Hand-over after the visit to the drone builder.

They build heavy-lift drones for line maintenance contractors and want to sell a de-icing robot with them. The drone sets it down on an overhead power line, flies off, and the robot runs along the conductor and clears the ice. They expect to take 100 a year. They also service what they sell, so they want wearing parts that their own people can change.

What it has to do:
- Run on bare conductors of 8 to 30 mm, and on ice that makes them up to 50 mm across. It mustn't nick the aluminium strands.
- Climb and descend spans of 30 degrees, and hold there without power. In transit it should make 1 m/s.
- Work 45 minutes on a charge at the average load.
- Find the wire by itself when the drone is 75 mm off to either side. The drone can only lower it; it can't push sideways.
- Give the pilot on the ground a live picture of the wire from both sides.
- Let go of the wire for pick-up after a flat run or after one battery has failed.

Limits:
- 18 kg at most, ready to work.
- 430 mm along the wire, 420 across and 800 high. For the transport case the lifting part must come off by hand, leaving 550 high at most.
- The drone's release hook takes a round section of up to 12 mm. The lifting part must bear a proof load of 800 N.

It works outdoors in rain, wet snow and frost down to -20 °C. The line is switched off, but live circuits beside it can induce a voltage, and that mustn't spark through the robot's bearings.

They want to pay a price that leaves us about 9,000 euros to build each one, batteries included. They won't pay for tooling up front. How we make it and who supplies us is open.

## Design

**What the ice and the slope ask**

I start with the worst ice: 50 mm across on an 8 mm wire. A metre of it is 1.91 litres, 1.75 kg, and melting that takes 163 Wh. Two packs of 240 Wh would clear under 3 m, so heat is out and the ice has to be broken off.

By their volumes the parts weigh 17 kg, and the leads add about 0.2. I size the loads for the 18 kg allowed; the 800 N proof load is 4.5 times that weight. On 30 degrees it pulls back with 18 × 9.81 × 0.5 = 88 N.

**Finding the wire from above**

A hook entered from the side needs a sideways push that the drone can't give. So the robot straddles the wire with two long guide plates. Each leans 15 degrees, and at the foot they stand 115 mm either side of the middle. A 50 mm sleeve can therefore be 90 mm off and still come in. At 30 degrees of lean the foot would move out to 51 + 240 × tan 30 = 190 mm, and with batteries outside the plates the 420 mm width is lost.

The plates lead into a channel 64 mm wide between two cheeks, where two wheels wait in line. Each wheel has an EPDM tread with a groove of 120 degrees. In such a groove the top of the wire hardly moves with its size: it lies at z 318 for an 8 mm wire and at z 315 for a 50 mm sleeve. One striker at a fixed height therefore suits them all.

**Breaking ice without breaking strands**

The striker turns about the wire's direction, 426 mm up, and reaches 38 + 86 = 124 mm, which is 13 to 16 mm below the top of whatever lies in the wheels. A rigid hammer there would jam on bare wire, and an impact drive of 300 N m would press on it with 300 / 0.124 = 2.4 kN. So the hammer is a flail. It hangs from a hinge, folds back as it passes, and is thrown out again at 1,200 rpm, where its tip runs at 15.6 m/s.

Its head is acetal, to spare the aluminium, on a 7075 tang. Natural rubber on the tang meets the arm after 125 degrees of swing. The arm is hardened 42CrMo4. For the price I buy the head of an impact wrench with its 8 to 1 gearing, and its motor, instead of making a gearbox for 100 robots. The can round them is my own.

The flail works from above. Three acetal blades on the front clamp split what is left below, and each has a chisel tooth that runs ahead of the roller.

**Holding on**

Two arms swing under the wire, one from each side, with a roller 126 mm ahead of the middle and another as far behind. A single roller midway would do less: when the striker kicks the front up, the robot tips about its rear wheel, and a middle roller has a lever of 57 mm against that where the front one has 183.

Each arm has a 44 mm motor and a 100 to 1 strain wave reducer, which give 12 N m after losses. At 104 mm from pivot to roller that is at least 115 N. A rigid arm would put every lump of ice into the reducer, so a lever drives the arm through a die spring of 98 N/mm at 40 mm radius: 2.7 N m a degree. With its preload it reaches 12 N m after 3 degrees, and a brake holds that. At the end of its 11 degrees the reducer bears 34 N m of its permitted 37.

**Driving**

Each 60 mm motor gives 0.4 N m. Without gearing the pair would pull 0.8 / 0.03 = 27 N, against the 88 needed. A ratio of 12 would drop the speed to 0.75 m/s. Six to one gives 2.3 N m a wheel at 480 rpm. The worst pull is on a 50 mm sleeve, where the tread touches at 34 mm radius: 4.6 / 0.034 = 135 N. The brakes hold 2 × 0.5 × 6 / 0.034 = 176 N there.

The wheels' discs are dished and the cheeks' bearing bosses reach into them, so each axle is carried on both sides in a body only 76 mm wide.

**One side, made twice**

Price and volume settle the structure. The far side is the near side turned 180 degrees, so cheek, plate, drive and clamp are each one design made 200 times a year. Cheeks, plates and housings are cut from 6061. A casting would need a pattern and still have every bearing bore milled. The guide plates are 8 mm thick, pocketed to 3. The clamps' arms and levers are 7075, their rollers are turned acetal, and shafts are turned stainless. The battery cases are printed in resin, because 200 a year don't pay for an injection mould. Flat seals are cut by laser. The only mould is the tread's, a press mould.

**Lifting**

The hoop is a solid S355 bar of 11 mm, which fits the hook even when painted. Even if its feet gave no help, its top would see 400 N × 81 mm = 32 N m. In a tube of 10 × 2.5 mm, with a section modulus of 92 mm³, that would be 352 MPa, right at the yield of 355. Over the bar's 131 mm³ it is 247 MPa. The crossbar holds the feet, which lowers it, but the tight bend at the top raises it again on its inner side, so a proof pull has to settle it. The crossbar hangs on two shoulder screws in keyholes. Pull a sprung pin by 5 mm, slide the bar 9 mm, and it lifts off.

**Power and leads**

Either pack alone can carry the running load. The controller cuts striker and wheels at a fifth of the charge, and each clamp has its own fused supply, so the arms can still open. Downhill the wheels return about 88 N × 1.5 m/s = 132 W, which a brake resistor turns to heat in the box; at 22.9 V and 2.7 ohm it takes 194 W.

Motor leads run under covers into a chamber between the wheels, and 20 leads rise through one slit rubber seal into the control box. None crosses a moving joint. A stainless fibre brush bonds the body to the conductor, to keep induced current out of the bearings. A camera on each plate looks up at the wire.

**Putting it together**

Each half is built lying open, with its leads laid in before the covers go on. Then the halves close on dowels, and striker, box and hoop follow. The battery cases go on last and plug their packs in as they seat, so nothing is live during wiring. For service, the flail comes off with one pin and clip. The blades come off together on their plate with two screws, and then each with two more. A roller comes off with its bearings and axle after three.

**Check against the brief**

- Wire of 8 to 30 mm, ice to 50: met in fit, with 7 mm each side in the channel. How cleanly it clears, and whether strands stay unmarked, is to be tested.
- Slope of 30 degrees: missed on wet ice. Drive and brakes bear the weight, which leaves 135 - 88 = 47 N to push the blades. Whether that is enough is to be tested, and so is the grip: 88 N asks for a friction of about 0.2, and wet ice may give less. Rubber on it gives about 0.1, so there it slides. It clears only ahead of its wheels, so can the drone always land it in the sag, and turn it round there for the second slope? Then it climbs on bare wire.
- Speed: met, 1.4 m/s on the smallest wire.
- 45 minutes: met in warmth, to be tested in frost. At 400 W it takes 300 Wh. Two packs of 185 Wh less the reserved fifth would give 296, so 44 minutes. Two of 240 give 480 × 0.8 = 384 Wh, so 57 minutes. At full load it is about 27. Frost may take 22% of that before the 45 minutes are lost, and a run at -20 °C has to show what it takes.
- Landing 75 mm off: met, 90 mm.
- Picture from both sides: to be tested. There is one camera a side, but each looks up past a clamp arm, which hides part of the wire once it is shut.
- Letting go: met for a flat run or one lost pack. With both packs dead the clamps stay shut, and how a line crew then frees the robot has to be worked out.
- Mass: 17.2 kg estimated, which leaves 0.8 kg; to be weighed.
- Size: met, 387 long, 408 wide and 725 high; 490 without the hoop. If frost asks for larger packs, their cases have 420 - 408 = 12 mm of width to grow into.
- Hook and proof load: 11 mm section, met; the bend at the top adds to the hoop's 247 MPa, so 800 N is to be tested by a proof pull.
- Rain, frost and induced voltage: to be tested. Where the wire is still iced, the brush touches only ice and can't be relied on as a bond. So the rollers are acetal, and the treads' rubber is filled with silica, because carbon black conducts; their wear has to be tested.
- Changing wearing parts: met for flail, blades and rollers, missed for the treads, since the halves must be parted to reach them. These must be split, to screw on from below with no metal near the wire. How the pieces then hold against the wheels' pull has to be worked out.
- Cost: not costed, so it isn't shown that 9,000 euros are enough; parts, work and batteries have to be priced before release. The repeated side, the bought impact head, the printed cases and the laser-cut seals serve it. The tread's mould is the one mould to pay for up front, so we have to carry it in the price.

One more weak spot stays open: on a 50 mm sleeve the centre of mass hangs only about 19 mm below the wire's axis, so it will sway. Its weight rights it with 18 × 9.81 × 0.019 = 3.4 N m at most, so the striker's rated 1.7 N m would lean it by 30 degrees if the grip on the wire didn't resist. How far the grip does so must be calculated before release; if it's too little, the packs must hang lower. Another I could mend: with no wire in it, the front clamp would carry blades of 47 mm into the flail's path, since they would reach 216 mm ahead of the middle and the flail's back is at 198. A struck blade could fall on someone. The controller blocks the striker once that arm is 9 degrees past shut, but a bare 8 mm wire comes close to that angle. So the blades are 27 mm long and end at 196, and no angle of the arm brings them together. Their sloping edges still span the (50 - 8) / 2 = 21 mm of ice under the thinnest wire.

The model that follows has neither split treads nor stronger clamps yet. Next:

1. Draw the split treads, and test them with the blades, hoop, rollers and packs. Release waits for all of them.
2. Ask the drone builder about landing and turning in the sag. A no means stronger clamps before release: at a friction of 0.1 each arm would have to press with about 310 N instead of 115, which asks for larger reducers.
3. Before release, price the robot, calculate how far the grip on the wire resists the sway, and work out how a line crew frees the robot when both packs are dead.

design.py (build123d, millimetres) builds the pieces and their assembly, and ends with product, the parts list, where each made piece names the folder of its shop programs. Its other words: bodies: what moves as one, the first standing still; joins: how the copies of a body hold; joints: a tree, each at 0 in the pose drawn; stops: copies that meet at the end of a range; couples: gears, screws, belts and cables; springs: their two ends; cables: drawn only; order: each copy with the way it comes from, and how far; show: about six seconds of the product at work; yearly: how many are made in a year; spec: the ratings, loads, sizes and flows of such a product; drives: what moves each axis; tools: tool points with their payload. Part 1 of 4:

FILE: design.py
"""Drone-lifted power line de-icing robot. x runs across the wire, y along it with the striker at -y, z up.
The far side is the near side turned 180 degrees about z."""
import math

from build123d import *


PITCH = {2: 0.4, 2.5: 0.45, 3: 0.5, 4: 0.7, 5: 0.8, 6: 1, 8: 1.25}  # ISO 261 coarse
CLEAR = {2: 2.4, 2.5: 2.9, 3: 3.4, 4: 4.5, 5: 5.5, 6: 6.6, 8: 8.4}  # ISO 273
CAP_HEAD = {2: (3.8, 1.5), 2.5: (4.5, 2), 3: (5.5, 2.5), 4: (7, 3), 5: (8.5, 4), 6: (10, 5)}  # ISO 4762 head and key
BEARINGS = {684: (4, 9, 4, 5.6), 625: (5, 16, 5, 8.5), 686: (6, 13, 5, 8.2), 6800: (10, 19, 5, 12.9), 6000: (10, 26, 8, 15.1),
            6804: (20, 32, 7, 23.8), 6805: (25, 37, 7, 28.8)}  # ISO 15 bore, outside, width; inner ring. All have C3 play and a grease for frost
FLOAT = 0.3  # end play of a bearing's sliding ring
KEYWAY_DEPTH = {4: 1.8, 5: 2.3}  # DIN 6885, in the hub
LEAD = 0.4  # lead-in of seats and shaft ends
GLUE = 0.04  # play of a bonded seat
SLIP = 0.04  # play of a pilot
PRESS = 0.02  # a dowel is so much larger than its bore

# Body
BODY_END, BODY_SIDE, BODY_TOP = 140, 38, 405
CHANNEL_SIDE, CHANNEL_TOP, CHANNEL_COVE = 32, 360, 6
RIB_BOTTOM, WHEEL_ROOM = 326, 45
CLAMP_NOTCH_Y, CLAMP_NOTCH_Z = 93, 345
REBATE_Y, REBATE_SIDE, REBATE_Z = 55.4, 19.5, 397.5
CHAMBER_SIDE, SLOT_SIDE = 30, 11  # cable ways
CHAMBER = [(9.5, 329, 5.5), (9.5, 355, 6), (17, 374, 6), (36, 393, 5.5)]  # half of it
SLOT = [(22, 379, 6), (38, 390, 6), (52, 394, 5.5), (52, BODY_TOP + 1), (21, BODY_TOP + 1), (21, 402, 1)]  # half of it; it is roofed under the hoop's seat
WINDOW = (19, 25, 343.5)  # width, height, middle
JOIN_SCREWS, JOIN_DOWEL, JOIN_SEAT = [(106, 386), (124, 386)], (115, 386), 12
ROOF_POCKET, ROOF_ENDS = [(62, 393.5, 5.5), (98.5, 393.5, 5.5), (98.5, 378, 3)], (-136, 126)  # lightening over each wheel, open below
DRAIN_X, DRAIN_D = 17, 3.5  # in the chamber's floor
BRUSH_SCREW_X, BRUSH_HOLDER, BRUSH_TUFT = 11, (30, 8, 3), (14, 5, 11)
SADDLE_X, SADDLE_YS = 31.5, (90, 110, 130)
SEAT_SCREW_X = 32
COVER_SCREW_X, COVER_SCREW_YS = 14.5, (21, 48)

# Guide plates: u forward, v up the slope, w out from the inner face
LEAN, FOOT_X = 15, 115.3
PLATE_T, PLATE_TOP, PLATE_NOTCH, PLATE_TAB = 8, 298, 86, 134
SKIRT_T, SKIRT_LOW, SKIRT_TIP = 7, 248, 218  # the skirt runs out between the last two, so that the wire slides on
SKIRT_LIP, LIP_PLAY = (1, 12), 0.2  # its tip is let into the plate so deep and so high
SKIRT_POCKETS, SKIRT_POCKET_VS, SKIRT_FLOOR = [(32, 121), (-53, -32), (-18, 18)], (250, 292), 2.5  # lightening between the rows of screws
PLATE_SCREW_US = (128, 25, -25)
PLATE_SCREWS = [(u, 255 + 12 * k) for u in PLATE_SCREW_US for k in range(4)] + [(-60, 267), (-60, 279)]
POCKET_DEPTH, POCKET_R, RIB = 5, 3.5, 3
UPPER_ROWS = [(226, 259), (193, 223), (161, 190)]
LOWER_ROWS = [(127, 158), (93, 124), (57, 90)]
CASE_HALF, CASE_LOW, CASE_HIGH, CASE_OUT, CASE_WALL = 66, 14, 142, 97, 2.5
CASE_KNEE, CASE_NOSE, CASE_WAIST, CASE_LOBE = 65, 54, 80, 20
CASE_SCREWS = [(u, v) for u in (-58, 58) for v in (22, 134)]
PACK = (104, 104, 66)  # five pouch cells of 100 x 92 x 12 and their protection in a sealed shell
PACK_V, PACK_PAD_U, PACK_PAD_V, PACK_PAD = 68.5, 32, 80, (10, 3)
PACK_TOP, PACK_RIB_US, PACK_LEAD_W = PACK_V + PACK[1] / 2, (-40, 12), 12.5
PLUG_AT, PLUG, PLUG_NOSE, PLUG_SCREW = (37, 130), (26, 13, 15), (20, 8, 7), 8  # the pack's plug stands on the plate, so the case plugs the pack in as it goes on
PACK_HOOD = (32, 16, 22)  # the pack's socket faces the plate from under this hood
CASE_LIP, CASE_RIM, CASE_SEAL_V = (CASE_HIGH + 1.5, 3), (1.1, 4.5), 73  # the lip's edge and height; behind it a gasket lies between these insets, down to here
CASE_GASKET_T, CASE_GASKET_ROOM = 2, 1.4
CASE_GROMMET = (21, 18, 7.5, 3)  # a wedge in the case's top wall: width at foot and head, height, thickness
CHARGE_AT, PANEL_NUT = (130, 37), 14  # the charging socket in the case's rear wall, and its nut across flats
STRIP_HALF, STRIP_T, STRIP_LOW, STRIP_TOP_Z = 14, 11, CASE_LIP[0] + 0.8, 290  # what runs down inside the strip leaves by the gap at its foot
STRIP_WAY = (13, 8.5)
STRIP_SCREWS = [(u, v) for u in (-10, 10) for v in (148, 222, 264, 282)]
STRIP_SEAT = 16
POD_U, POD_W, POD_R, POD_LOW, POD_HIGH, POD_FOOT = -122, 19, 11, 46, 126, 5
POD_SCREWS = [(-88, 54), (-88, 116)]
POD_WAY_V = 68
CAMERA = (14, 34)  # diameter, length

# Travel drive: z runs out from the wire's plane
AXLE_Y, AXLE_Z = 57, 346
WHEEL_R, WHEEL_HALF, DISC_T, HUB_R = 44, 18, 3, 13
TREAD_ROOT, TREAD_HALF, TREAD_SLOPE, TREAD_T, DISH_T = 27, 30, math.tan(math.radians(30)), 5, 2  # a groove of 120 degrees spans the channel; dished discs back its flanks
WHEEL_PIN, WHEEL_PIN_R, WHEEL_PIN_ANGLES = (4, 35), 19.5, range(30, 360, 60)
HUB_END, HUB_BOSS_R = 18.5, 10
WHEEL_SPACER = (20.2, 23.5)  # bore and outside; it touches only the 6804's inner ring
AXLE_D, AXLE_KEY = 12, (4, 40)  # DIN 6885
BOSS_FACE, BOSS_STEP, DRIVE_BOSS_R, IDLE_BOSS_R = 19, 25, (29.5, 33), 19  # the bosses reach into the wheel's dishes
IDLE_BEARING_Z, OUT_BEARING_Z = HUB_END + 0.2, 20.5
GEAR_D, GEAR_Z, GEAR_END, GEAR_SCREW_R, GEAR_RATIO, SUN_D = 60, 27.5, 36.3, 26.3, 6, 9
HOUSING_R, HOUSING_FLANGE_R, HOUSING_END, FLANGE_T = 36, 44, 58.5, 2.5
HOUSING_SCREW_R, COVER_SCREW_R, DRIVE_SCREW_ANGLES = 40.5, 33, range(0, 360, 40)
HOUSING_FLOOR, ROTOR_BEARING_Z = 38.5, 37.5
WHEEL_MOTOR = dict(od=60, stack=8, ends=3.5, gap=43, bore=33, slots=18, poles=20)
WHEEL_STACK_Z = 43
WHEEL_BRAKE = dict(body=45, flange=60, holes=26)
BRAKE_FLANGE_T, BRAKE_COIL, BRAKE_ANGLES = 2.5, 7, (0, 120, 240)
WHEEL_DRUM_END = WHEEL_STACK_Z + WHEEL_MOTOR["stack"] + 1
COVER_R, COVER_END, COVER_WALL, DUCT_HALF, DUCT_HIGH = 30, 68.5, 2, 14, 13
DUCT_WALL, DUCT_MOUTH, GROMMET_T = 3, (18, 17), 2
LEAD_COVER = dict(z=340, high=32, t=8.5, way=(13, 6))
LEAD_SEAL_T, PINCH = 1, 0.8  # flat rubber is squeezed to this share of its thickness

# Clamp: z runs along the wire, x toward it, y down
PIVOT_X, PIVOT_Z, CLAMP_OPEN = 90, 326, (78, 70)
CLAMP_R, CLAMP_START, CLAMP_END = 33, 57, 93
CAP_R, CAP_START, CAP_SCREW_R = 27.5, 38, 30.2
CAP_SCREWS = [(CAP_SCREW_R * math.cos(a), CAP_SCREW_R * math.sin(a)) for a in map(math.radians, (105, 155, 205, 255))] + [(28, CAP_SCREW_R), (28, -CAP_SCREW_R)]
CAP_SPIGOT, CAP_LEDGE = 52, 51.5
CLAMP_BOLTS, CLAMP_DOWELS = [(65, 299), (85, 299), (85, 353)], [(75, 311), (85, 338)]  # y and z on the cheek
CLAMP_MOTOR = dict(od=44, stack=10, ends=3.2, gap=29, bore=20, slots=12, poles=14)
CLAMP_STACK_END, CLAMP_POCKET_X = 68, 37.5
CLAMP_DRUM_END = CLAMP_STACK_END + 1
CLAMP_BRAKE = dict(body=32, flange=48, holes=20.3)
SPLINE_D, SPLINE_Z, SPLINE_T, SPLINE_SCREW_R, CUP_D, CUP_END, CUP_SCREW_R, CLAMP_RATIO = 60, 72, 5, 26.5, 44, 84, 9.5, 100
CUP_BORE, CUP_BOSS_T = 12, 2  # the flexspline's H7 bore, which the shaft's spigot centres
SHAFT_CLIP = (23.9, 1.3, 1.2)  # DIN 471 for 25: groove, its width, ring
CLAMP_BEARING_Z, LEVER_SHAFT_D, LEVER_KEY = 85, 16, (5, 16)  # DIN 6885
ARM_SHAFT_D, ARM_BUSH, ARM_SHIM, ARM_CLIP = 14, (16, 20), (20, 0.3), (13.4, 1.3, 1)  # ISO 3547 outside and length; DIN 988; DIN 471 groove, its width, ring
LEVER_START, ARM_START, ARM_END, HORN_END, ARM_BOSS_R = 96.5, 114, 137, 165, 11.5
SPRING, SPRING_R, SPRING_ANGLE, SPRING_PRELOAD, SPRING_PLAY = (20, 10, 25), 40, 35, 1, 0.3  # ISO 10243 outside, bore and free length; it lies square to this radius of the arm
FINGER, ARM_GIVE, POCKET_END_R = (30, 8), 11, 3.2  # the lever's finger bears on the spring: length, thickness; the arm gives so many degrees
FINGER_LEAD = 1.5  # the chamfer round the finger's tip
ARM_HUMP, LEVER_LID, LEVER_LID_T = [(38, -7, 10), (60, 8, 8)], 47, 2.5  # the wall round the spring; the lever's flange covers its pocket down to here
WIRE_AT = (PIVOT_X, 21.5)  # the middle of the horn and its blades
ROLLER_DOWN, ROLLER_Z, ROLLER_R, ROLLER_HALF = 53, 126, 32, 17
ROLLER_ROOT, ROLLER_FLAT = 27, (-8.5, 17.5)  # the groove's flat root meets a wire or sleeve of any size where the wheels hold it
ROLLER_TIP, ROLLER_TIP_R = 22, 29.5
ARM_FACE, SPINE = 72, (90, 97, 113)  # the roller's seat; inner edge, outer edge and tip of the guard
ARM_ELBOW, ARM_FACET = (48, 90), (14, 40)  # the lever slims down to the arm between these depths
AXLE_SPIGOT, AXLE_SEAT = 14, 51
AXLE_LOCK, SPIGOT_LOCK = (47, ROLLER_DOWN), (65, ROLLER_DOWN)  # a screw in one flank of the arm bears on the axle screw's head, one in the other on the axle
HORN_R = (22, 50)
LINK_T, LINK_R, LINK_BEARING_Z = 8, 13, 141
LINK_SCREWS, LINK_DOWELS, LINK_FOOT = [(60, -43), (81, -57)], [(81, -43), (60, -57)], (88, -36, -64)  # the foot's end, lower and upper edge
BLADE_PLATE_T, BLADE_PLATE_SCREWS = 4, [(42, a) for a in (62, 128)]  # radius and angle about the wire
BLADE_PLATE_R, BLADE_ANGLES, BLADE_EDGES = (20, 50), (150, 95, 40), (7, 4, 8.5)  # radius of each cutting edge: the middle one stands 0.5 above the roller's root, the last takes thick sleeves
BLADE_T, BLADE_HIGH, BLADE_LONG, BLADE_SLOPE, BLADE_HOLES = 7, 43, 27, 22, (22, 36)  # it ends behind the flail; its sloping edge spans the thickest ice
BLADE_TOOTH, BLADE_RAKE, BLADE_RELIEF = (9, 12.5), 20, 8  # a chisel on its heel planes the ice under the wire: height, length and angles

# Striker: z runs forward
STRIKER_Z, CAN_R, CAN_FRONT_R, CAN_START, CAN_BLEND, CAN_STEP, CAN_END = 426, 26.5, 28, 60, 129, 136, 159
FOOT_START, FOOT_END, FOOT_HALF, FOOT_T = 82, CAN_STEP, 36.5, 4
NOSE_SCREWS, LUG_R, LUG_START = [(17.7, 21.7), (-17.7, 21.7), (24, -16), (-24, -16)], 4, 151
CAN_CAP_T, CAN_CAP_SCREW_R, CAN_LEAD_R, CAN_LEAD_WAY = 3, 24.2, 16.5, (14, 8)  # the Hall plug passes this way, and so do the phases' contacts before they snap into their plug
WAVE = dict(od=15.6, bore=12.8, t=0.2, high=0.9)  # wave washer for a 625, 1.9 high when free
STRIKER_MOTOR = dict(od=44, stack=20, ends=5.5, gap=23, bore=7, slots=6, poles=4)
STRIKER_STACK_Z, HEAD_START, HEAD_D, HEAD_RATIO = 72, 104, 48, 8
STATOR_STEP_D, STATOR_PIN, STATOR_PIN_Z, STATOR_PIN_IN = 41.6, (3, 6), 87, 1.2  # the stack stops on a step, and a pin stands so far into its groove
STATOR_LEAD = (44.5, 10)  # a wider mouth leads it in
NOSE_END, SQUARE, SQUARE_HOLE = 200, 12.7, 12.8  # ISO 1174, the anvil's square and the arm's
ARM_BACK, ARM_FRONT, ARM_HALF, HINGE_DOWN, FORK, HINGE_D = 201, 219, 11, 38, 8.4, 8
ARM_WASHER, DOG = (6.4, 18, 1.6), (5.5, 2)  # ISO 7093 M6; the point of an ISO 4028 M8
FORK_DEPTH, TONGUE_R, FLAIL_SWING = 27, 10, 125
FLAIL_T, FLAIL_NECK, FLAIL_WAIST, FLAIL_LONG, FLAIL_HALF, FLAIL_CROWN = 23, 46, 56, 86, 16, 3
BUFFER_T = 5  # from the hinge to its neck the flail's cheeks are rubber
TANG_T, TANG_HALF, TANG_END, TANG_BUSH_D, TANG_PIN, TANG_PINS = 8, 7.5, 79, 10, (6, 20), [(0, -53), (0, -73)]
TANG_FLARE, TENON_HALF = 30, 9  # past the fork the tang widens to a tenon
CABLE_COVER = dict(half=18.5, t=3, corner=5.5, ridge=10.5, high=13, way=(14, 11))

# Control box
BOX_HALF, BOX_FRONT, BOX_REAR, BOX_BOTTOM, BOX_TOP, BOX_WALL, BOX_FLOOR = 73, 19, 153, 413, 448.2, 3, 415.5
LID_Z, LID_T, GASKET_T, BOX_LUG_R, BOX_LUG_Z = 449, 3, 1, 4, 442
BOX_MID = (BOX_FRONT + BOX_REAR) / 2
LID_SCREWS = [(x * 71.5, BOX_MID + y * 65) for x in (-1, 1) for y in (-1, 1)] + [(-BOX_HALF, BOX_MID), (BOX_HALF, BOX_MID), (0, BOX_FRONT - 2), (0, BOX_REAR + 2)]
BOX_SCREWS = [(x, y) for x in (-SADDLE_X, SADDLE_X) for y in SADDLE_YS[::2]]
WELL_HALF, WELL_YS, INLET_HALF, INLET_YS, INLET_T = 23, (22, 121.5), 12.5, (26.5, 52), 6
SEAL_T, SEAL_HOLE, SEAL_END, FRAME_T, FRAME_SCREWS = 3, 2.2, 57, 2, [(x, y) for x in (-17.5, 17.5) for y in (28, 51)]
PAD_Z, DRIVE_AT = 420, [(-52.5, 41, 90), (52.5, 41, -90), (-48, 110, 0), (48, 110, 0)]  # x, y and turn of the wheels' and the clamps' drives; each has its sockets toward free room
STRIKER_DRIVE_AT, STRIKER_PAD_Z, VIDEO_AT = (0, 106, 0), 412.5, (36, 137.5, -90)
# Bought units: size, screws, the pad that lies under them, and the sockets in the -y face, each with its x, height and kind of plug
SERVO = dict(size=(36, 28, 11), screws=[(-9, 3), (9, 3)], pad=(25, 15), sockets={
    "motor": (8, 7.7, "Motor plug"), "supply": (-10, 7.7, "Supply plug"), "brake": (13, 2.5, "Signal plug"),
    "encoder": (4.5, 2.5, "Signal plug"), "CAN in": (-4.5, 2.5, "Signal plug"), "CAN out": (-13, 2.5, "Signal plug")})
STRIKER_SERVO = dict(size=(42, 28, 16), screws=[(-13, 0), (13, 0)], pad=(33, 18), sockets={
    "motor": (-9, 11, "Phase plug"), "supply": (11.5, 11, "Power plug"), "Hall": (0, 3.5, "Signal plug"), "CAN in": (-16, 3.5, "Signal plug"), "CAN out": (16, 3.5, "Signal plug")})
VIDEO = dict(size=(24, 28, 11), screws=[(-1.5, -6), (-1.5, 10)], pad=(9, 22), sockets={
    "near camera": (4.5, 2.5, "Signal plug"), "far camera": (4.5, 7.7, "Signal plug"), "board": (-4.5, 7.7, "Signal plug")})
PLUGS = {"Motor plug": (16, 5.2, 12), "Supply plug": (10.2, 5.2, 12), "Signal plug": (7, 3.2, 5), "Phase plug": (20.5, 8.2, 14), "Power plug": (15.6, 8.2, 14)}  # width, height, length that stands out
SOCKET_DEPTH, UNIT_BASE = 4, 3
BOARD, BOARD_Y, BOARD_Z, BOARD_T = (130, 78), 107, 435, 1.6
BOARD_HOLES, STANDOFF = [(x, y) for x in (-60, 60) for y in (-33, 33)], 10
POWER_SOCKETS = {"striker": 0, "wheel": 21}  # x on the board's front edge; the wheels' come as a pair
XT60_PITCH, XT30_PITCH, PHASE_PITCH, VH_PITCH = 7.2, 5, 6.5, 3.96
PACK_TERMINAL_XS, PACK_TERMINAL_Y, PACK_TERMINAL = (36, 49.2), -26, (10, 6)  # plus and minus of each pack; width and height
SOCKETS = {"CAN and stop": (52, -39), "clamp": (60.3, -23.5), "link": (-51, 36), "resistor": (-41, 31)}  # their mouths; the first two come in pairs
RESISTOR_AT, RESISTOR, RESISTOR_HOLE = (-8, 136), (38, 25, 12), 15
COAX_SOCKET = (-13, 20)
ANTENNA_Y, ANTENNA, BUTTON_AT, BUTTON_LONG, THROUGH_D = 108, (30, 25, 38), (43, 439.2), 20, 12
ANTENNA_RING, BUTTON_RING, SQUEEZE = (20, 1.5), (THROUGH_D, 1.5), 0.25  # ISO 3601 bore and cord
BOX_SEAL = (4.5, 7, 1)  # bonded seals under the box's screws

# Hoop
BAR_Z, BAR_TOP, BAR_HALF, BAR_BOSS_R, LEG_X = 424, 441, 7.5, 15, 81
SEAT_HALF, SEAT_FRONT = 37.5, 17
STUD_XS, STUD, STUD_TRAVEL = (-12.5, 20), (6, 10, 10, 4.5), 9  # ISO 7379 shoulder, its length, head, its height
PIN_D, PIN_BORE, PIN_TRAVEL, PIN_EYE_Z = 6, 10, 5, 452
KEYHOLE_PLAY, PIN_HOLE = 0.2, 6.5
BAR_GROOVE = (49.5, 43, 9, 13)  # lightening from below: middle, length, width, depth
SEAT_POCKETS, SEAT_POCKET_DEPTH = [(12, 68, 8), (-11, 40, 6.6)], 15  # the same: y, length, width
PIN_CAP_R, PIN_CAP_T, PIN_CAP_SCREW_R = 11.5, 2, 8.3
RING_D, RING_WIRE, RING_TURN = 26, 2, -35
HOOP_D, HOOP_BEND, HOOP_BORE, COLLAR = 11, 22, (5, 13), (15, 5)  # each foot is bored so wide and so deep for its end's spigot
HOOP = [(LEG_X, BAR_TOP + COLLAR[1]), (LEG_X, 501), (127, 551), (127, 658), (0, 722)]  # half of the centre line

SIDES = [Location(), Rot(0, 0, 180)]
SIN, COS = math.sin(math.radians(LEAN)), math.cos(math.radians(LEAN))
PLATE = Plane((-FOOT_X, 0, 0), (0, -1, 0), (-COS, 0, SIN))
DRIVE = Plane((0, -AXLE_Y, AXLE_Z), (0, -1, 0), (-1, 0, 0))
CLAMP = Plane((-PIVOT_X, 0, PIVOT_Z), (1, 0, 0), (0, 1, 0))
ROLLER = Plane((PIVOT_X, ROLLER_DOWN, ROLLER_Z), (0, 1, 0), (1, 0, 0))
STRIKER = Plane((0, 0, STRIKER_Z), (1, 0, 0), (0, -1, 0))
PIN_EYE = Plane((0, 0, PIN_EYE_Z), z_dir=(math.sin(math.radians(RING_TURN)), -math.cos(math.radians(RING_TURN)), 0)).offset(3)
NECK = PIVOT_X - BODY_SIDE
KNEE_Z = (FOOT_X - BODY_SIDE) * COS / SIN


def housed(size):
    """The bore for a bearing. Only the 684s sit in steel, M6; aluminium shrinks in frost, so there it is G7, and the ring is bonded or slides."""
    return BEARINGS[size][1] + (-0.005 if size == 684 else 0.02)


def journal(size):
    """The shaft for a bearing, k5."""
    return BEARINGS[size][0] + (0.003 if BEARINGS[size][0] < 10 else 0.005)


def sliding(size):
    """The shaft for an inner ring that goes on by hand, f6; it floats, or is bonded where it settles."""
    return BEARINGS[size][0] - 0.02


def polar(radius, angles, centre=(0, 0)):
    return [(centre[0] + radius * math.cos(math.radians(a)), centre[1] + radius * math.sin(math.radians(a))) for a in angles]


def mirrored(half):
    """A whole outline from its right half."""
    return [*half, *[(-p[0], *p[1:]) for p in half[::-1] if p[0]]]


def up(z):
    return Plane.XY.offset(z)


def down(z):
    """The plane at z seen from below; x stays and y turns round."""
    return Plane((0, 0, z), (1, 0, 0), (0, 0, -1))


def flipped(spots):
    return [(x, -y) for x, y in spots]


def Outline(points, mode=Mode.ADD):
    """A closed outline in the open sketch. A third number rounds that corner; if negative, it chamfers it."""
    corners = []
    for k, p in enumerate(points):
        here, size = Vector(*p[:2]), p[2] if len(p) > 2 else 0
        back, on = ((Vector(*points[i % len(points)][:2]) - here).normalized() for i in (k - 1, k + 1))
        half = math.radians(back.get_angle(on)) / 2
        reach = size / math.tan(half) if size > 0 else -size
        crown = here + (back + on).normalized() * (size / math.sin(half) - size) if size > 0 else None
        corners.append((here + back * reach, crown, here + on * reach))
    edges = []
    for (a, crown, b), after in zip(corners, corners[1:] + corners[:1]):
        if crown:
            edges.append(Edge.make_three_point_arc(a, crown, b))
        edges += [Edge.make_line(p, q) for p, q in [(a, b)] * (not crown) + [(b, after[0])] if (p - q).length > 1e-6]
    face = Face(Wire(edges))
    add(face if face.normal_at().Z > 0 else -face, mode=mode)


def Holes(plane, spots, *steps, lead=0):
    """Stepped holes below the plane; each step is a diameter and the depth at which it ends."""
    points, top = [(0, 0), (steps[0][0] / 2 + lead, 0)], lead
    for d, depth in steps:
        points += [(d / 2, top), (d / 2, depth)]
        top = depth
    section = Face(Wire.make_polygon([(r, 0, -z) for r, z in dict.fromkeys([*points, (0, top)])]))
    with Locations(plane), Locations(*spots):
        add(Solid.revolve(section, 360, Axis.Z), mode=Mode.SUBTRACT)


def Tapped(plane, spots, m, depth):
    """Blind threads, drilled three pitches deeper."""
    Holes(plane, spots, (m, depth), (round(m - PITCH[m], 2), depth + 3 * PITCH[m]))


def Countersunk(plane, spots, m, depth):
    Holes(plane, spots, (CLEAR[m], depth), lead=(2.24 * m + 0.1 - CLEAR[m]) / 2)


def Rod(d, start, end, spots=((0, 0),), mode=Mode.ADD):
    with Locations(*[(x, y, (start + end) / 2) for x, y in spots]):
        Cylinder(d / 2, abs(end - start), mode=mode)


def Block(xs, ys, zs, mode=Mode.ADD):
    with Locations(tuple(sum(span) / 2 for span in (xs, ys, zs))):
        Box(*(abs(b - a) for a, b in (xs, ys, zs)), mode=mode)


def stepped(*steps, ends=LEAD):
    """The half section of a shaft from its start and each step's diameter and end; every outer corner is broken."""
    z, points = steps[0], []
    sizes = [0, *[d for d, _ in steps[1:]], 0]
    for k, (d, end) in enumerate(steps[1:]):
        points += [(d / 2, at, -min(ends, (d - other) / 2 - 0.1, 0.3 if other else 1) if other < d else 0) for at, other in ((z, sizes[k]), (end, sizes[k + 2]))]
        z = end
    return [(0, steps[0]), *points, (0, z)]


def keyway(d, key):
    """The hub's keyway in the open sketch, toward +x; DIN 6885."""
    Rectangle(d / 2 + KEYWAY_DEPTH[key], key, align=(Align.MIN, Align.CENTER))


def sharp(sketch, vertex):
    """True where two edges of the sketch meet at an angle."""
    ways = [e.tangent_at(k) for e in sketch.edges() for k in (0, 1) if (e.position_at(k) - Vector(vertex)).length < 1e-5]
    return abs(ways[0].dot(ways[-1])) < 0.999


def blend(sketch, spots, radius, size):
    """Rounds the corners where lugs of that radius meet the rest of the sketch."""
    fillet([v for v in sketch.vertices() if any(abs(math.dist((v.X, v.Y), p) - radius) < 1e-4 for p in spots) and sharp(sketch, v)], size)


def on_plate(x, z):
    """v and w of a point of the near side."""
    p = PLATE.to_local_coords(Vector(x, 0, z))
    return p.Y, p.Z


# ---------------------------------------------------------------- body and guide plates
SADDLE_HOLES = [(-SADDLE_X, way * y) for y in SADDLE_YS for way in (1, -1)]
COVER_HOLES = [(-COVER_SCREW_X, way * y) for y in COVER_SCREW_YS for way in (1, -1)]
EDGE_THREADS = [(up(BODY_TOP), SADDLE_HOLES, 4, 11), (up(BODY_TOP), [(-SEAT_SCREW_X, 0)], 5, 8), (up(BODY_TOP), COVER_HOLES, 3, 6), (CLAMP.offset(BODY_END), LINK_SCREWS, 4, 9.5)]
RIB_T, LINK_DOWEL = CHAMBER[0][1] - RIB_BOTTOM, (4, 14)
PLUG_SCREWS = polar(PLUG_SCREW, (0, 180), PLUG_AT)


def Spans(us, vs, radius):
    """A rounded rectangle over each span of u, in the open sketch."""
    for u0, u1 in us:
        with Locations(((u0 + u1) / 2, sum(vs) / 2)):
            RectangleRounded(u1 - u0, vs[1] - vs[0], radius)


def make_cheek():
    def side(s):
        return Plane.YZ.offset(-s)

    outside = DRIVE.offset(BODY_SIDE)
    flank = Plane((-BODY_SIDE, 0, 0), (0, -1, 0), (-1, 0, 0))
    with BuildPart() as cheek:
        with BuildSketch(Plane.YZ):
            Outline([(-BODY_END, KNEE_Z), (CLAMP_NOTCH_Y, KNEE_Z), (CLAMP_NOTCH_Y, CLAMP_NOTCH_Z, 8), (BODY_END, CLAMP_NOTCH_Z), (BODY_END, BODY_TOP), (-BODY_END, BODY_TOP)])
        extrude(amount=-BODY_SIDE)
        chamfer(cheek.edges().filter_by(Axis.Y).group_by(Axis.Z)[-1].sort_by(Axis.X)[0], 1)
        for way in (1, -1):  # the wire's channel under each end
            with BuildSketch(Plane.XZ.offset(way * AXLE_Y)):
                Outline([(0, 0), (0, CHANNEL_TOP), (-CHANNEL_SIDE, CHANNEL_TOP, CHANNEL_COVE), (-CHANNEL_SIDE, 0)])
            extrude(amount=way * BODY_END, mode=Mode.SUBTRACT)
        with BuildSketch(Plane.YZ):
            Rectangle(2 * AXLE_Y, RIB_BOTTOM, align=(Align.CENTER, Align.MIN))
            with Locations((-AXLE_Y, AXLE_Z), (AXLE_Y, AXLE_Z)):
                Circle(WHEEL_ROOM)
        extrude(amount=-CHANNEL_SIDE, mode=Mode.SUBTRACT)
        with BuildSketch(Plane.YZ):
            for end in ROOF_ENDS:
                corners = [(ROOF_POCKET[0][0], AXLE_Z), *ROOF_POCKET, (abs(end), ROOF_POCKET[-1][1], 5.5), (abs(end), AXLE_Z)]
                Outline([(math.copysign(y, end), *rest) for y, *rest in corners])
        extrude(amount=CHANNEL_COVE - CHANNEL_SIDE, mode=Mode.SUBTRACT)
        with BuildSketch(side(BOSS_FACE)):
            with Locations((-AXLE_Y, AXLE_Z)):
                Circle(DRIVE_BOSS_R[0])
            with Locations((AXLE_Y, AXLE_Z)):
                Circle(IDLE_BOSS_R)
        extrude(amount=BOSS_FACE - CHANNEL_SIDE)
        with BuildSketch(side(BOSS_STEP)), Locations((-AXLE_Y, AXLE_Z)):
            Circle(DRIVE_BOSS_R[1])
        extrude(amount=BOSS_STEP - CHANNEL_SIDE)
        with BuildSketch(Plane.XZ.offset(BODY_END)):  # the skirt that carries the plate
            deep, high = SKIRT_LIP
            *lip, inner = (PLATE.from_local_coords((0, v, w)) for v, w in ((SKIRT_TIP + high, 0), (SKIRT_TIP + high, deep), (SKIRT_TIP, deep), (SKIRT_TIP, 0), (SKIRT_LOW, -SKIRT_T)))
            Outline([(-BODY_SIDE, KNEE_Z), *[(p.X, p.Z) for p in (*lip, inner)], (-CHANNEL_SIDE, inner.Z - (CHANNEL_SIDE + inner.X) * COS / SIN), (-CHANNEL_SIDE, KNEE_Z)])
        extrude(amount=-BODY_END - CLAMP_NOTCH_Y)
        with BuildSketch(PLATE):
            Spans(SKIRT_POCKETS, SKIRT_POCKET_VS, 5.5)
        extrude(amount=SKIRT_FLOOR - SKIRT_T, mode=Mode.SUBTRACT)
        for half, depth in ((CHAMBER, CHAMBER_SIDE), (SLOT, SLOT_SIDE)):  # cable ways
            with BuildSketch(Plane.YZ):
                Outline(mirrored(half))
            extrude(amount=-depth, mode=Mode.SUBTRACT)
        with BuildSketch(Plane.YZ):  # rebates for the keels of can and box
            for way in (1, -1):
                Outline([(way * REBATE_Y, REBATE_Z, 3.5), (way * BODY_END, REBATE_Z), (way * BODY_END, BODY_TOP), (way * REBATE_Y, BODY_TOP)])
        extrude(amount=-REBATE_SIDE, mode=Mode.SUBTRACT)
        with BuildSketch(Plane.YZ), Locations((0, WINDOW[2])):
            RectangleRounded(*WINDOW[:2], 5.5)
        extrude(amount=-BODY_SIDE, mode=Mode.SUBTRACT)
        Holes(outside, [(0, 0)], (GEAR_D, BODY_SIDE - GEAR_Z), lead=LEAD)
        Holes(DRIVE.offset(GEAR_Z), [(0, 0)], (housed(6804), GEAR_Z - OUT_BEARING_Z), (29, GEAR_Z - BOSS_FACE), lead=LEAD)
        Holes(side(BOSS_FACE), [(AXLE_Y, AXLE_Z)], (housed(6000), IDLE_BEARING_Z + BEARINGS[6000][2] - BOSS_FACE), (22, 9), lead=LEAD)
        Tapped(DRIVE.offset(GEAR_Z), polar(GEAR_SCREW_R, range(45, 360, 90)), 2.5, 5.8)
        Holes(outside, polar(HOUSING_SCREW_R, DRIVE_SCREW_ANGLES), (2.5, BODY_SIDE - CHANNEL_SIDE))
        Holes(flank, [(-y, z) for y, z in JOIN_SCREWS], (9.5, BODY_SIDE - JOIN_SEAT), (CLEAR[5], BODY_SIDE))
        Tapped(Plane.YZ, [(-y, z) for y, z in JOIN_SCREWS], 5, 10)
        for way in (1, -1):  # each cheek grips one dowel and slides onto the other
            Holes(Plane.YZ, [(way * JOIN_DOWEL[0], JOIN_DOWEL[1])], (5 - way * PRESS, 8.5), lead=0.3)
        Countersunk(side(CHANNEL_SIDE), CLAMP_BOLTS, 5, BODY_SIDE - CHANNEL_SIDE)
        Holes(flank, [(-y, z) for y, z in CLAMP_DOWELS], (4 + PRESS, BODY_SIDE - CHANNEL_SIDE), lead=0.3)
        Holes(side(CHANNEL_SIDE), LEAD_COVER_SCREWS, (3, BODY_SIDE - CHANNEL_SIDE))
        for plane, spots, m, depth in EDGE_THREADS:
            Tapped(plane, spots, m, depth)
        Holes(CLAMP.offset(BODY_END), LINK_DOWELS, (LINK_DOWEL[0] - PRESS, LINK_DOWEL[1] / 2 + 0.5), lead=0.3)
        Holes(down(RIB_BOTTOM), [(-BRUSH_SCREW_X, 0)], (3, RIB_T + 1))
        Holes(down(RIB_BOTTOM), [(-DRAIN_X, 0)], (DRAIN_D, RIB_T + 1))
        Holes(PLATE, PLATE_SCREWS, (4, SKIRT_T + 0.5))
    return cheek.part


def make_guide_plate():
    face, edge, front, spine = up(PLATE_T), BODY_END - 6, CASE_HALF + 4, STRIP_HALF + 3
    column, rear_column, rear, bow = 79, -45, 8 - PLATE_NOTCH, 105
    pockets = [(a, b, *row) for row in UPPER_ROWS for a, b in ((spine, column - RIB), (column, edge))]
    pockets += [(a, b, *row) for row in UPPER_ROWS[:2] for a, b in ((rear, rear_column - RIB), (rear_column, -spine))]
    pockets += [(rear, -spine, *UPPER_ROWS[2]), (rear, -spine, 147, 158), (spine, column - RIB, 147, 158)]
    pockets += [(a, b, *row) for row in LOWER_ROWS[1:] for a, b in ((front, bow - RIB), (bow, edge))]
    low, high = LOWER_ROWS[0]
    with BuildPart() as plate:
        with BuildSketch():
            Outline([(BODY_END, 0, 5), (BODY_END, PLATE_TOP, 2), (-PLATE_NOTCH, PLATE_TOP, 2), (-PLATE_NOTCH, PLATE_TAB + 10, 8),
                     (-PLATE_NOTCH - 10, PLATE_TAB, 8), (-BODY_END, PLATE_TAB, 3), (-BODY_END, 0, 5)])
        extrude(amount=PLATE_T)
        with BuildSketch(face):
            for u0, u1, v0, v1 in pockets:
                screw = next((u for u in PLATE_SCREW_US if u0 < u < u1 and v1 == UPPER_ROWS[0][1]), None)
                if screw is None:
                    with Locations(((u0 + u1) / 2, (v0 + v1) / 2)):
                        RectangleRounded(u1 - u0, v1 - v0, POCKET_R)
                else:  # one corner is left standing under the lowest screw
                    near, far = sorted((u0, u1), key=lambda u: abs(u - screw))
                    land = screw + math.copysign(6, far - near)
                    Outline([(u, v, POCKET_R) for u, v in ((near, v0), (far, v0), (far, v1), (land, v1), (land, v1 - 10), (near, v1 - 10))])
            Outline([(front, low, POCKET_R), (bow - RIB, low, POCKET_R), (bow - RIB, 143, 12), (column + 6, high, POCKET_R), (column, high, POCKET_R), (column, 144, 3), (front, 144, POCKET_R)])
            Outline([(bow, low, POCKET_R), (edge, low, POCKET_R), (edge, high, POCKET_R), (column + 10.5, high, POCKET_R), (bow, 144.5, 8)])
            for u in (-26, 26):  # lightening under the case
                for v in (45, 78, 111):
                    with Locations((u, v)):
                        RectangleRounded(48, 29, POCKET_R)
        extrude(amount=-POCKET_DEPTH, mode=Mode.SUBTRACT)
        with BuildSketch():  # lightening behind the skirt
            Spans(SKIRT_POCKETS[:2], (UPPER_ROWS[0][1] + RIB, SKIRT_POCKET_VS[1]), POCKET_R)
        extrude(amount=POCKET_DEPTH, mode=Mode.SUBTRACT)
        Block((-BODY_END, BODY_END), (SKIRT_TIP - LIP_PLAY, SKIRT_TIP + SKIRT_LIP[1] + 1), (0, SKIRT_LIP[0] + LIP_PLAY), Mode.SUBTRACT)  # takes the skirt's tip
        Holes(face, PLATE_SCREWS, (CLEAR[4], PLATE_T))
        Holes(face, STRIP_SCREWS, (2.5, PLATE_T))
        Holes(face, POD_SCREWS, (3, PLATE_T))
        Countersunk(down(0), flipped(CASE_SCREWS), 4, PLATE_T)
        Countersunk(down(0), flipped(PLUG_SCREWS), 3, PLATE_T)
    return plate.part


def case_form(wall):
    """The battery case's outside, or with a wall the room in it: a waisted side view cut by a tapered plan."""
    low, high, out, lip = CASE_LOW + wall, CASE_HIGH - wall, CASE_OUT - wall, PLATE_T - wall
    with BuildPart() as form:
        with BuildSketch(Plane.YZ):
            Outline([(low, lip), (high, lip), (high, CASE_KNEE, 8), (high - 8, out, 6), (high - 8 - CASE_LOBE + 2 * wall, out, 6 - wall),
                     (high - 42 + wall, CASE_WAIST - wall, 8), (low + 56 - wall, CASE_WAIST - wall, 20), (low + CASE_LOBE - 2 * wall, out, 10), (low, out, 6 - wall)])
        extrude(amount=CASE_HALF, both=True)
        with BuildSketch(Plane.XZ):
            Outline(mirrored([(CASE_HALF - wall, lip), (CASE_HALF - wall, CASE_KNEE - wall / 2, 6), (CASE_NOSE - wall / 2, out + 0.5, 7 - wall)]))
        extrude(amount=-2 * CASE_HIGH, mode=Mode.INTERSECT)
    return form.part


def CaseRim(outer, inner):
    """A band along the case's top and upper sides, between these insets, in the open sketch."""
    for inset, mode in ((outer, Mode.ADD), (inner, Mode.SUBTRACT)):
        Outline(mirrored([(CASE_HALF - inset, CASE_SEAL_V), (CASE_HALF - inset, CASE_LIP[0] - inset)]), mode)


def make_battery_case():
    pack_top, play = PLATE_T + PACK[2], 0.6
    (foot, head, high, thick), sill = CASE_GROMMET, PLATE_T + CASE_GASKET_ROOM
    with BuildPart() as case:
        add(case_form(0))
        add(case_form(CASE_WALL), mode=Mode.SUBTRACT)
        with BuildSketch(up(PLATE_T)):  # lip
            CaseRim(0, CASE_RIM[1])
        extrude(amount=CASE_LIP[1])
        Block((-STRIP_HALF, STRIP_HALF), (CASE_LIP[0] - thick - 1.2, CASE_LIP[0]), (PLATE_T, PLATE_T + STRIP_T))  # the grommet's frame
        for u, v in CASE_SCREWS:  # insert bosses
            Block((u - math.copysign(5.5, u), u + math.copysign(6.5, u)), (v - 6.5, v + 6.5), (PLATE_T, PLATE_T + 12))
        for way in (1, -1):  # ribs that locate the pack and squeeze its rubber pads by a fifth
            for v in (PACK_V - 22, PACK_V + 22):
                Block((way * (PACK[0] / 2 + play), way * (CASE_HALF - 1)), (v - 1.5, v + 1.5), (PLATE_T, CASE_KNEE - 4))
            Block((way * (PACK_PAD_U - 5), way * (PACK_PAD_U + 5)), (PACK_PAD_V - 6, PACK_PAD_V + 6), (pack_top + PINCH * PACK_PAD[1], CASE_WAIST - 1))
        for u in PACK_RIB_US:
            Block((u - 1.5, u + 1.5), (PACK_TOP + play, CASE_HIGH - 1), (PLATE_T + PLUG[2], CASE_KNEE - 4))
        with BuildSketch(up(PLATE_T)):  # the gasket's rebate
            CaseRim(*CASE_RIM)
        extrude(amount=CASE_GASKET_ROOM, mode=Mode.SUBTRACT)
        for ledge, depth in ((0, thick), (1.2, 2 * thick)):  # the grommet's notch, and a ledge under it
            with BuildSketch(Plane.XZ.offset(-CASE_LIP[0])):
                Outline(mirrored([(foot / 2 - ledge, PLATE_T), (foot / 2 - ledge, sill), (head / 2 - ledge, sill + high - ledge)]))
            extrude(amount=depth, mode=Mode.SUBTRACT)
        Block((-CASE_HALF, 6 - CASE_HALF), (POD_WAY_V - 3, POD_WAY_V + 3), (PLATE_T, PLATE_T + 4), Mode.SUBTRACT)  # camera lead
        Block((-CASE_HALF + 6, -PACK[0] / 2), (PACK_V + 20, PACK_V + 24), (PLATE_T, PLATE_T + 5), Mode.SUBTRACT)
        Block((-4, 4), (CASE_LOW, CASE_LOW + CASE_WALL), (PLATE_T, PLATE_T + 2), Mode.SUBTRACT)  # drain
        v, w = CHARGE_AT
        for way in (1, -1):  # ribs that keep the charging socket's nut from turning
            Block((1 - CASE_HALF, CASE_WALL + 2.5 - CASE_HALF), (v + way * (PANEL_NUT / 2 + 0.2), v + way * (PANEL_NUT / 2 + 3)), (w - 5, w + 5))
        Holes(Plane.YZ.offset(CASE_WALL - CASE_HALF), [CHARGE_AT], (THROUGH_D + 0.3, CASE_WALL))
        with BuildSketch(Plane.YZ.offset(CASE_HALF)), Locations((76, 32)):  # the charge gauge shines through here
            SlotOverall(10, 3, rotation=20)
        extrude(amount=-1.3, mode=Mode.SUBTRACT)
        Holes(down(PLATE_T), flipped(CASE_SCREWS), (5 + GLUE, 9))
    return case.part


def make_case_gasket():  # closed-cell EPDM sponge; it keeps the plate's run-off out of the case
    with BuildPart() as gasket:
        with BuildSketch():
            CaseRim(CASE_RIM[0] + 0.2, CASE_RIM[1] - 0.2)
        extrude(amount=CASE_GASKET_T)
    return gasket.part


STRIP_LEADS = [(3.8, 4.4, PACK_LEAD_W), (3.8, -0.4, PACK_LEAD_W), (2, -4.8, 10)]  # the pack's two leads and the camera's: diameter, u, w


def make_case_grommet():  # the case wedges it round the leads and onto the gasket
    (foot, head, high, thick), sill = CASE_GROMMET, PLATE_T + CASE_GASKET_ROOM
    with BuildPart() as grommet:
        with BuildSketch():
            Outline(mirrored([(foot / 2 + 0.4, sill), (head / 2 + 0.4, sill + high + 0.7)]))
        extrude(amount=thick)
        for d, u, _ in STRIP_LEADS:  # a knife's slit from each hole to its foot lets the lead in
            Holes(up(thick), [(u, PACK_LEAD_W)], (max(d, SEAL_HOLE), thick))
    return grommet.part


def make_cable_strip():
    top = PLATE_T + STRIP_T
    with BuildPart() as strip:
        with BuildSketch(Plane.YZ):
            Outline([(STRIP_LOW, PLATE_T), (STRIP_LOW, top), ((FOOT_X - COVER_END + top * COS) / SIN, top),
                     on_plate(-COVER_END, STRIP_TOP_Z), ((STRIP_TOP_Z - PLATE_T * SIN) / COS, PLATE_T)])
        extrude(amount=STRIP_HALF, both=True)
        Block((-STRIP_WAY[0] / 2, STRIP_WAY[0] / 2), (0, 2 * PLATE_TOP), (0, PLATE_T + STRIP_WAY[1]), Mode.SUBTRACT)
        Holes(up(STRIP_SEAT + 20), STRIP_SCREWS, (5, 20), (CLEAR[2.5], 30))
    return strip.part


def make_camera_pod():
    with BuildPart() as pod:
        with BuildSketch(Plane.XZ.offset(-POD_LOW)):
            crown = POD_W + POD_R
            Outline([(POD_U - POD_R, PLATE_T), (-CASE_HALF - 0.2, PLATE_T), (-CASE_HALF - 0.2, PLATE_T + POD_FOOT), (POD_U + POD_R + 3, PLATE_T + POD_FOOT, 8),
                     (POD_U + POD_R - 2, crown, 9), (POD_U - POD_R, crown, POD_R)])
        extrude(amount=POD_LOW - POD_HIGH)
        Holes(Plane((0, POD_HIGH, 0), (1, 0, 0), (0, 1, 0)), [(POD_U, -POD_W)], (CAMERA[0], CAMERA[1] + 1), (8, CAMERA[1] + 8), lead=LEAD)
        with BuildSketch(up(PLATE_T)), Locations((POD_U + 1, POD_WAY_V + 9)):  # the lead's way
            RectangleRounded(14, 26, 3.5)
        extrude(amount=POD_W + 3 - PLATE_T, mode=Mode.SUBTRACT)
        Block((POD_U, -CASE_HALF), (POD_WAY_V - 3.5, POD_WAY_V + 3.5), (0, PLATE_T + 3.4), Mode.SUBTRACT)
        Holes(up(PLATE_T + POD_FOOT), POD_SCREWS, (CLEAR[3], POD_FOOT))
    return pod.part


LEAD_COVER_Y, LEAD_COVER_LONG = (DUCT_HALF + CAP_START) / 2, CAP_START - DUCT_HALF - 2 * PINCH * LEAD_SEAL_T
LEAD_COVER_SCREWS = [(LEAD_COVER_Y, LEAD_COVER["z"] + way * (LEAD_COVER["high"] / 2 - 4.5)) for way in (1, -1)]


def make_lead_cover():
    with BuildPart() as cover:
        with BuildSketch():
            RectangleRounded(LEAD_COVER_LONG, LEAD_COVER["high"], 2)
        extrude(amount=LEAD_COVER["t"])
        wide, deep = LEAD_COVER["way"]
        Block((-20, 20), (-wide / 2, wide / 2), (0, deep), Mode.SUBTRACT)
        Holes(up(LEAD_COVER["t"]), [(0, z - LEAD_COVER["z"]) for _, z in LEAD_COVER_SCREWS], (6, 2.5), (CLEAR[3], LEAD_COVER["t"]))
    return cover.part


def make_lead_seal():  # closes each end of the lead cover
    with BuildPart() as seal:
        with BuildSketch():
            Rectangle(LEAD_COVER["high"] - 6, LEAD_COVER["t"], align=(Align.CENTER, Align.MIN))
            Rectangle(*LEAD_COVER["way"], align=(Align.CENTER, Align.MIN), mode=Mode.SUBTRACT)
        extrude(amount=LEAD_SEAL_T)
    return seal.part


# ---------------------------------------------------------------- travel drive
def make_wheel_shaft():
    start = -IDLE_BEARING_Z - BEARINGS[6000][2]
    with BuildPart() as shaft:
        with BuildSketch(Plane.XZ):
            Outline(stepped(start, (sliding(6000), FLOAT - IDLE_BEARING_Z), (AXLE_D - 0.03, GEAR_Z)))
        revolve(axis=Axis.Z)
        with BuildSketch(Plane.YZ.offset(AXLE_D / 2)), Locations((0, AXLE_KEY_Z)):
            SlotOverall(AXLE_KEY[1], AXLE_KEY[0], rotation=90)
        extrude(amount=-2.5, mode=Mode.SUBTRACT)
        Tapped(up(GEAR_Z), [(0, 0)], 4, 10.5)
    return shaft.part


AXLE_KEY_Z = GEAR_Z - 1 - AXLE_KEY[1] / 2
WHEEL_PINS = polar(WHEEL_PIN_R, WHEEL_PIN_ANGLES)


def dish(z):
    """The radius at which the tread lies on its disc."""
    return TREAD_ROOT - TREAD_T + TREAD_SLOPE * z

def make_wheel_disc():
    inside, land = WHEEL_HALF - DISC_T, TREAD_HALF - 1
    with BuildPart() as disc:
        with BuildSketch(Plane.XZ):
            Outline([(AXLE_D / 2, 0, -LEAD), (HUB_R, 0, -1), (HUB_R, inside), (dish(inside), inside), (dish(land), land), (dish(land), TREAD_HALF), (dish(TREAD_HALF) - DISH_T, TREAD_HALF),
                     (dish(HUB_END) - DISH_T, HUB_END), (dish(HUB_END) - DISH_T, WHEEL_HALF), (HUB_BOSS_R, WHEEL_HALF), (HUB_BOSS_R, HUB_END), (AXLE_D / 2, HUB_END, -LEAD)])
        revolve(axis=Axis.Z)
        with BuildSketch():
            keyway(AXLE_D, AXLE_KEY[0])
        extrude(amount=HUB_END, mode=Mode.SUBTRACT)
        Holes(up(WHEEL_HALF), WHEEL_PINS, (WHEEL_PIN[0] - PRESS, DISC_T), lead=0.3)
    return disc.part


def make_wheel_spacer():  # it lies round the carrier's hub and leads the wheel's outward thrust into the bearing
    with BuildPart() as spacer:
        with BuildSketch(up(WHEEL_HALF)):
            Circle(WHEEL_SPACER[1] / 2)
            Circle(WHEEL_SPACER[0] / 2, mode=Mode.SUBTRACT)
        extrude(amount=OUT_BEARING_Z - WHEEL_HALF)
    return spacer.part


def make_tread():  # 75 Shore A, filled with silica since carbon black conducts, pinned and bonded between its discs; conductors from 8 and ice sleeves up to 60 lie on its rubber alone
    inside = WHEEL_HALF - DISC_T
    half = [(HUB_R, inside), (dish(inside), inside), (dish(TREAD_HALF), TREAD_HALF), (WHEEL_R, TREAD_HALF), (WHEEL_R, (WHEEL_R - TREAD_ROOT) / TREAD_SLOPE)]
    with BuildPart() as tread:
        with BuildSketch(Plane.XZ):
            Outline([*half, (TREAD_ROOT, 0, 3), *flipped(half[::-1])])
        revolve(axis=Axis.Z)
        Holes(up(inside), WHEEL_PINS, (WHEEL_PIN[0], 2 * inside))
    return tread.part


COVER_SCREWS = polar(COVER_SCREW_R, [a for a in DRIVE_SCREW_ANGLES if abs(a - 180) > 30])
PILOT_Z = GEAR_END + 0.2
ROTOR_HUB_Z = ROTOR_BEARING_Z + BEARINGS[686][2]


def make_motor_housing():
    bore, flange = WHEEL_MOTOR["od"] / 2, BODY_SIDE + FLANGE_T
    with BuildPart() as housing:
        with BuildSketch(Plane.XZ):
            Outline([(5, PILOT_Z), ((GEAR_D - SLIP) / 2, PILOT_Z, -LEAD), ((GEAR_D - SLIP) / 2, BODY_SIDE), (HOUSING_FLANGE_R, BODY_SIDE, -0.3), (HOUSING_FLANGE_R, flange, -0.5),
                     (HOUSING_R, flange), (HOUSING_R, HOUSING_END, -0.3), (bore + GLUE / 2, HOUSING_END, -LEAD), (bore + GLUE / 2, WHEEL_STACK_Z), (bore - 1.2, WHEEL_STACK_Z),
                     (bore - 1.2, ROTOR_HUB_Z), (housed(686) / 2, ROTOR_HUB_Z, -LEAD), (housed(686) / 2, ROTOR_BEARING_Z), (5, ROTOR_BEARING_Z)])
        revolve(axis=Axis.Z)
        with BuildSketch(up(HOUSING_FLOOR)):  # room for the end windings
            Circle(bore - 1.2)
            Circle(10, mode=Mode.SUBTRACT)
        extrude(amount=ROTOR_HUB_Z - HOUSING_FLOOR, mode=Mode.SUBTRACT)
        Holes(up(flange), polar(HOUSING_SCREW_R, DRIVE_SCREW_ANGLES), (CLEAR[2.5], FLANGE_T))
        Tapped(up(HOUSING_END), COVER_SCREWS, 2.5, 6.5)
    return housing.part


DUCT_LOW, SCREW_RELIEF_Z = STRIP_TOP_Z + 0.2 - AXLE_Z, BODY_SIDE + 5.3


def make_motor_cover():
    leg, low = -AXLE_Y, DUCT_LOW
    duct = [(-20, DUCT_HIGH), (leg - DUCT_HALF, DUCT_HIGH, 2), (leg - DUCT_HALF, low), (leg + DUCT_HALF, low), (leg + DUCT_HALF, -DUCT_HIGH, 5.5), (-20, -DUCT_HIGH)]
    half, high, sill = DUCT_HALF - DUCT_WALL, DUCT_HIGH - DUCT_WALL, low + DUCT_WALL
    way = [(-10, high), (leg - half, high, 5.5), (leg - half, sill, 5.5), (leg + half, sill, 5.5), (leg + half, -high, 8.5), (-10, -high)]
    with BuildPart() as cover:
        with BuildSketch(up(BODY_SIDE)):
            Outline(duct)
        extrude(amount=HOUSING_END - BODY_SIDE)
        Rod(2 * HOUSING_R + 0.4, BODY_SIDE, HOUSING_END, mode=Mode.SUBTRACT)
        Rod(2 * HOUSING_FLANGE_R + 0.4, BODY_SIDE, BODY_SIDE + FLANGE_T + 0.2, mode=Mode.SUBTRACT)
        Rod(5.2, BODY_SIDE, SCREW_RELIEF_Z, polar(HOUSING_SCREW_R, (160, 200)), Mode.SUBTRACT)  # clears two screw heads
        for radius, start, end in ((HOUSING_R, HOUSING_END, HOUSING_END + FLANGE_T), (COVER_R, HOUSING_END + FLANGE_T, COVER_END)):
            with BuildSketch(up(start)) as level:
                Circle(radius)
                Outline(duct)
                fillet([v for v in level.vertices() if abs(abs(v.Y) - DUCT_HIGH) < 1e-6 and abs(math.hypot(v.X, v.Y) - radius) < 1e-4], 3.2)
            extrude(amount=end - start)
        with BuildSketch(up(BODY_SIDE)):  # the brake's room and the cable duct
            Circle(WHEEL_BRAKE["body"] / 2 + 0.7)
            Outline(way)
        extrude(amount=COVER_END - COVER_WALL - BODY_SIDE, mode=Mode.SUBTRACT)
        Block([leg + k * DUCT_MOUTH[0] / 2 for k in (-1, 1)], (low, sill + 2), (BODY_SIDE, BODY_SIDE + DUCT_MOUTH[1]), Mode.SUBTRACT)  # opens into the cable strip
        wide, deep = LEAD_COVER["way"]
        Block((leg - DUCT_HALF, leg), [LEAD_COVER["z"] - AXLE_Z + k * wide / 2 for k in (-1, 1)], (BODY_SIDE, BODY_SIDE + deep), Mode.SUBTRACT)
        Holes(up(HOUSING_END + FLANGE_T), COVER_SCREWS, (CLEAR[2.5], FLANGE_T))
        Tapped(down(HOUSING_END), flipped(polar(WHEEL_BRAKE["holes"], BRAKE_ANGLES)), 3, 6.5)
    return cover.part


def make_duct_grommet():
    with BuildPart() as grommet:
        with BuildSketch():
            Rectangle(*DUCT_MOUTH, align=(Align.CENTER, Align.MIN))
        extrude(amount=GROMMET_T)
        for d, u, w in STRIP_LEADS:  # a knife's slit from each hole to the cheek's edge lets the lead in
            Holes(up(GROMMET_T), [(u, (w - (STRIP_TOP_Z + GROMMET_T / 2 - KNEE_Z) * SIN) / COS)], (d, GROMMET_T))
        Holes(up(GROMMET_T), [(0, 3.5)], (3, GROMMET_T))  # drain
    return grommet.part


def make_wheel_rotor_shaft():
    drum = WHEEL_DRUM_END
    with BuildPart() as shaft:
        with BuildSketch(Plane.XZ):
            Outline(stepped(SUN_Z, (5 - GLUE, GEAR_END), (journal(686), ROTOR_HUB_Z), (8, ROTOR_HUB_Z + 1), (WHEEL_MOTOR["bore"] - GLUE, drum), (WHEEL_MOTOR["bore"] + 2, drum + 1),
                            (6 - 0.05, HOUSING_END - FLOAT), (sliding(684), HOUSING_END + BEARINGS[684][2])))
        revolve(axis=Axis.Z)
        Block((2.5, 4), (-3, 3), (drum + 1, HOUSING_END), Mode.SUBTRACT)  # drives the brake's disc
        Block((2, 4), (-3, 3), (SUN_Z, GEAR_END), Mode.SUBTRACT)  # drives the sun
    return shaft.part


SUN_Z = GEAR_Z + 3.5


# ---------------------------------------------------------------- clamp
def Dee(radius):
    """A circle about the pivot with a neck to the cheek, in the open sketch."""
    Circle(radius)
    Rectangle(NECK, 2 * radius, align=(Align.MIN, Align.CENTER))


SPLINE_SCREWS = polar(SPLINE_SCREW_R, range(0, 360, 60))
CUP_SCREWS = polar(CUP_SCREW_R, range(0, 360, 45))
CLAMP_BEARING_END = CLAMP_BEARING_Z + BEARINGS[6805][2]


def make_clamp_housing():
    foot = Plane((NECK, 0, 0), (0, 0, 1), (1, 0, 0))
    with BuildPart() as housing:
        with BuildSketch(up(CLAMP_START)):
            Dee(CLAMP_R)
        extrude(amount=CLAMP_END - CLAMP_START)
        Holes(up(CLAMP_END), [(0, 0)], (SPLINE_D, CLAMP_END - SPLINE_Z), (CLAMP_MOTOR["od"] - 2.4, CLAMP_END - CLAMP_STACK_END), lead=LEAD)
        Holes(down(CLAMP_START), [(0, 0)], (CAP_SPIGOT, 2), lead=LEAD)
        Holes(down(CLAMP_START + 2), [(0, 0)], (CLAMP_MOTOR["od"] + GLUE, CLAMP_STACK_END - CLAMP_START - 2), lead=LEAD)
        with BuildSketch(up(CLAMP_START)), Locations((CLAMP_POCKET_X, 0)):  # lightening
            RectangleRounded(11, 44, 5.2)
        extrude(amount=CLAMP_END - CLAMP_START - 4, mode=Mode.SUBTRACT)
        Tapped(up(SPLINE_Z), SPLINE_SCREWS, 3, 6)
        Tapped(down(CLAMP_START), flipped(CAP_SCREWS), 2.5, 6.5)
        Tapped(foot, [(y, z - PIVOT_Z) for y, z in CLAMP_BOLTS], 5, 11)
        Holes(foot, [(y, z - PIVOT_Z) for y, z in CLAMP_DOWELS], (4 - PRESS, 7), lead=0.3)
    return housing.part


def make_clamp_cap():
    floor, duct = CAP_START + COVER_WALL, PIVOT_Z - LEAD_COVER["z"]
    with BuildPart() as cap:
        with BuildSketch(up(CAP_START)):
            Dee(CAP_R)
        extrude(amount=CLAMP_START - CAP_START)
        with BuildSketch(up(CLAMP_START)):
            Dee(CLAMP_R)
        extrude(amount=-FLANGE_T)
        Rod(CAP_SPIGOT - SLIP, CLAMP_START, CLAMP_START + 1.8)
        Holes(up(CLAMP_START + 1.8), [(0, 0)], (CLAMP_BRAKE["flange"], CLAMP_START + 1.8 - CAP_LEDGE), (CLAMP_BRAKE["body"] + 1.4, CLAMP_START + 1.8 - floor), lead=LEAD)
        with BuildSketch(up(floor)):  # the leads' way to the cheek
            Outline([(10, -7), (29, -7, 2), (29, -24, 3.5), (NECK + 1, -24), (NECK + 1, 24), (29, 24, 3.5), (29, 7, 2), (10, 7)])
        extrude(amount=CLAMP_START, mode=Mode.SUBTRACT)
        with BuildSketch(up(CAP_START)), Locations((NECK, duct)):
            RectangleRounded(2 * LEAD_COVER["way"][1] + 1, LEAD_COVER["way"][0], 3.2)
        extrude(amount=COVER_WALL, mode=Mode.SUBTRACT)
        Holes(up(CLAMP_START), CAP_SCREWS, (CLEAR[2.5], FLANGE_T))
        Tapped(up(CAP_LEDGE), polar(CLAMP_BRAKE["holes"], [a + 60 for a in BRAKE_ANGLES]), 3, 6.5)
    return cap.part
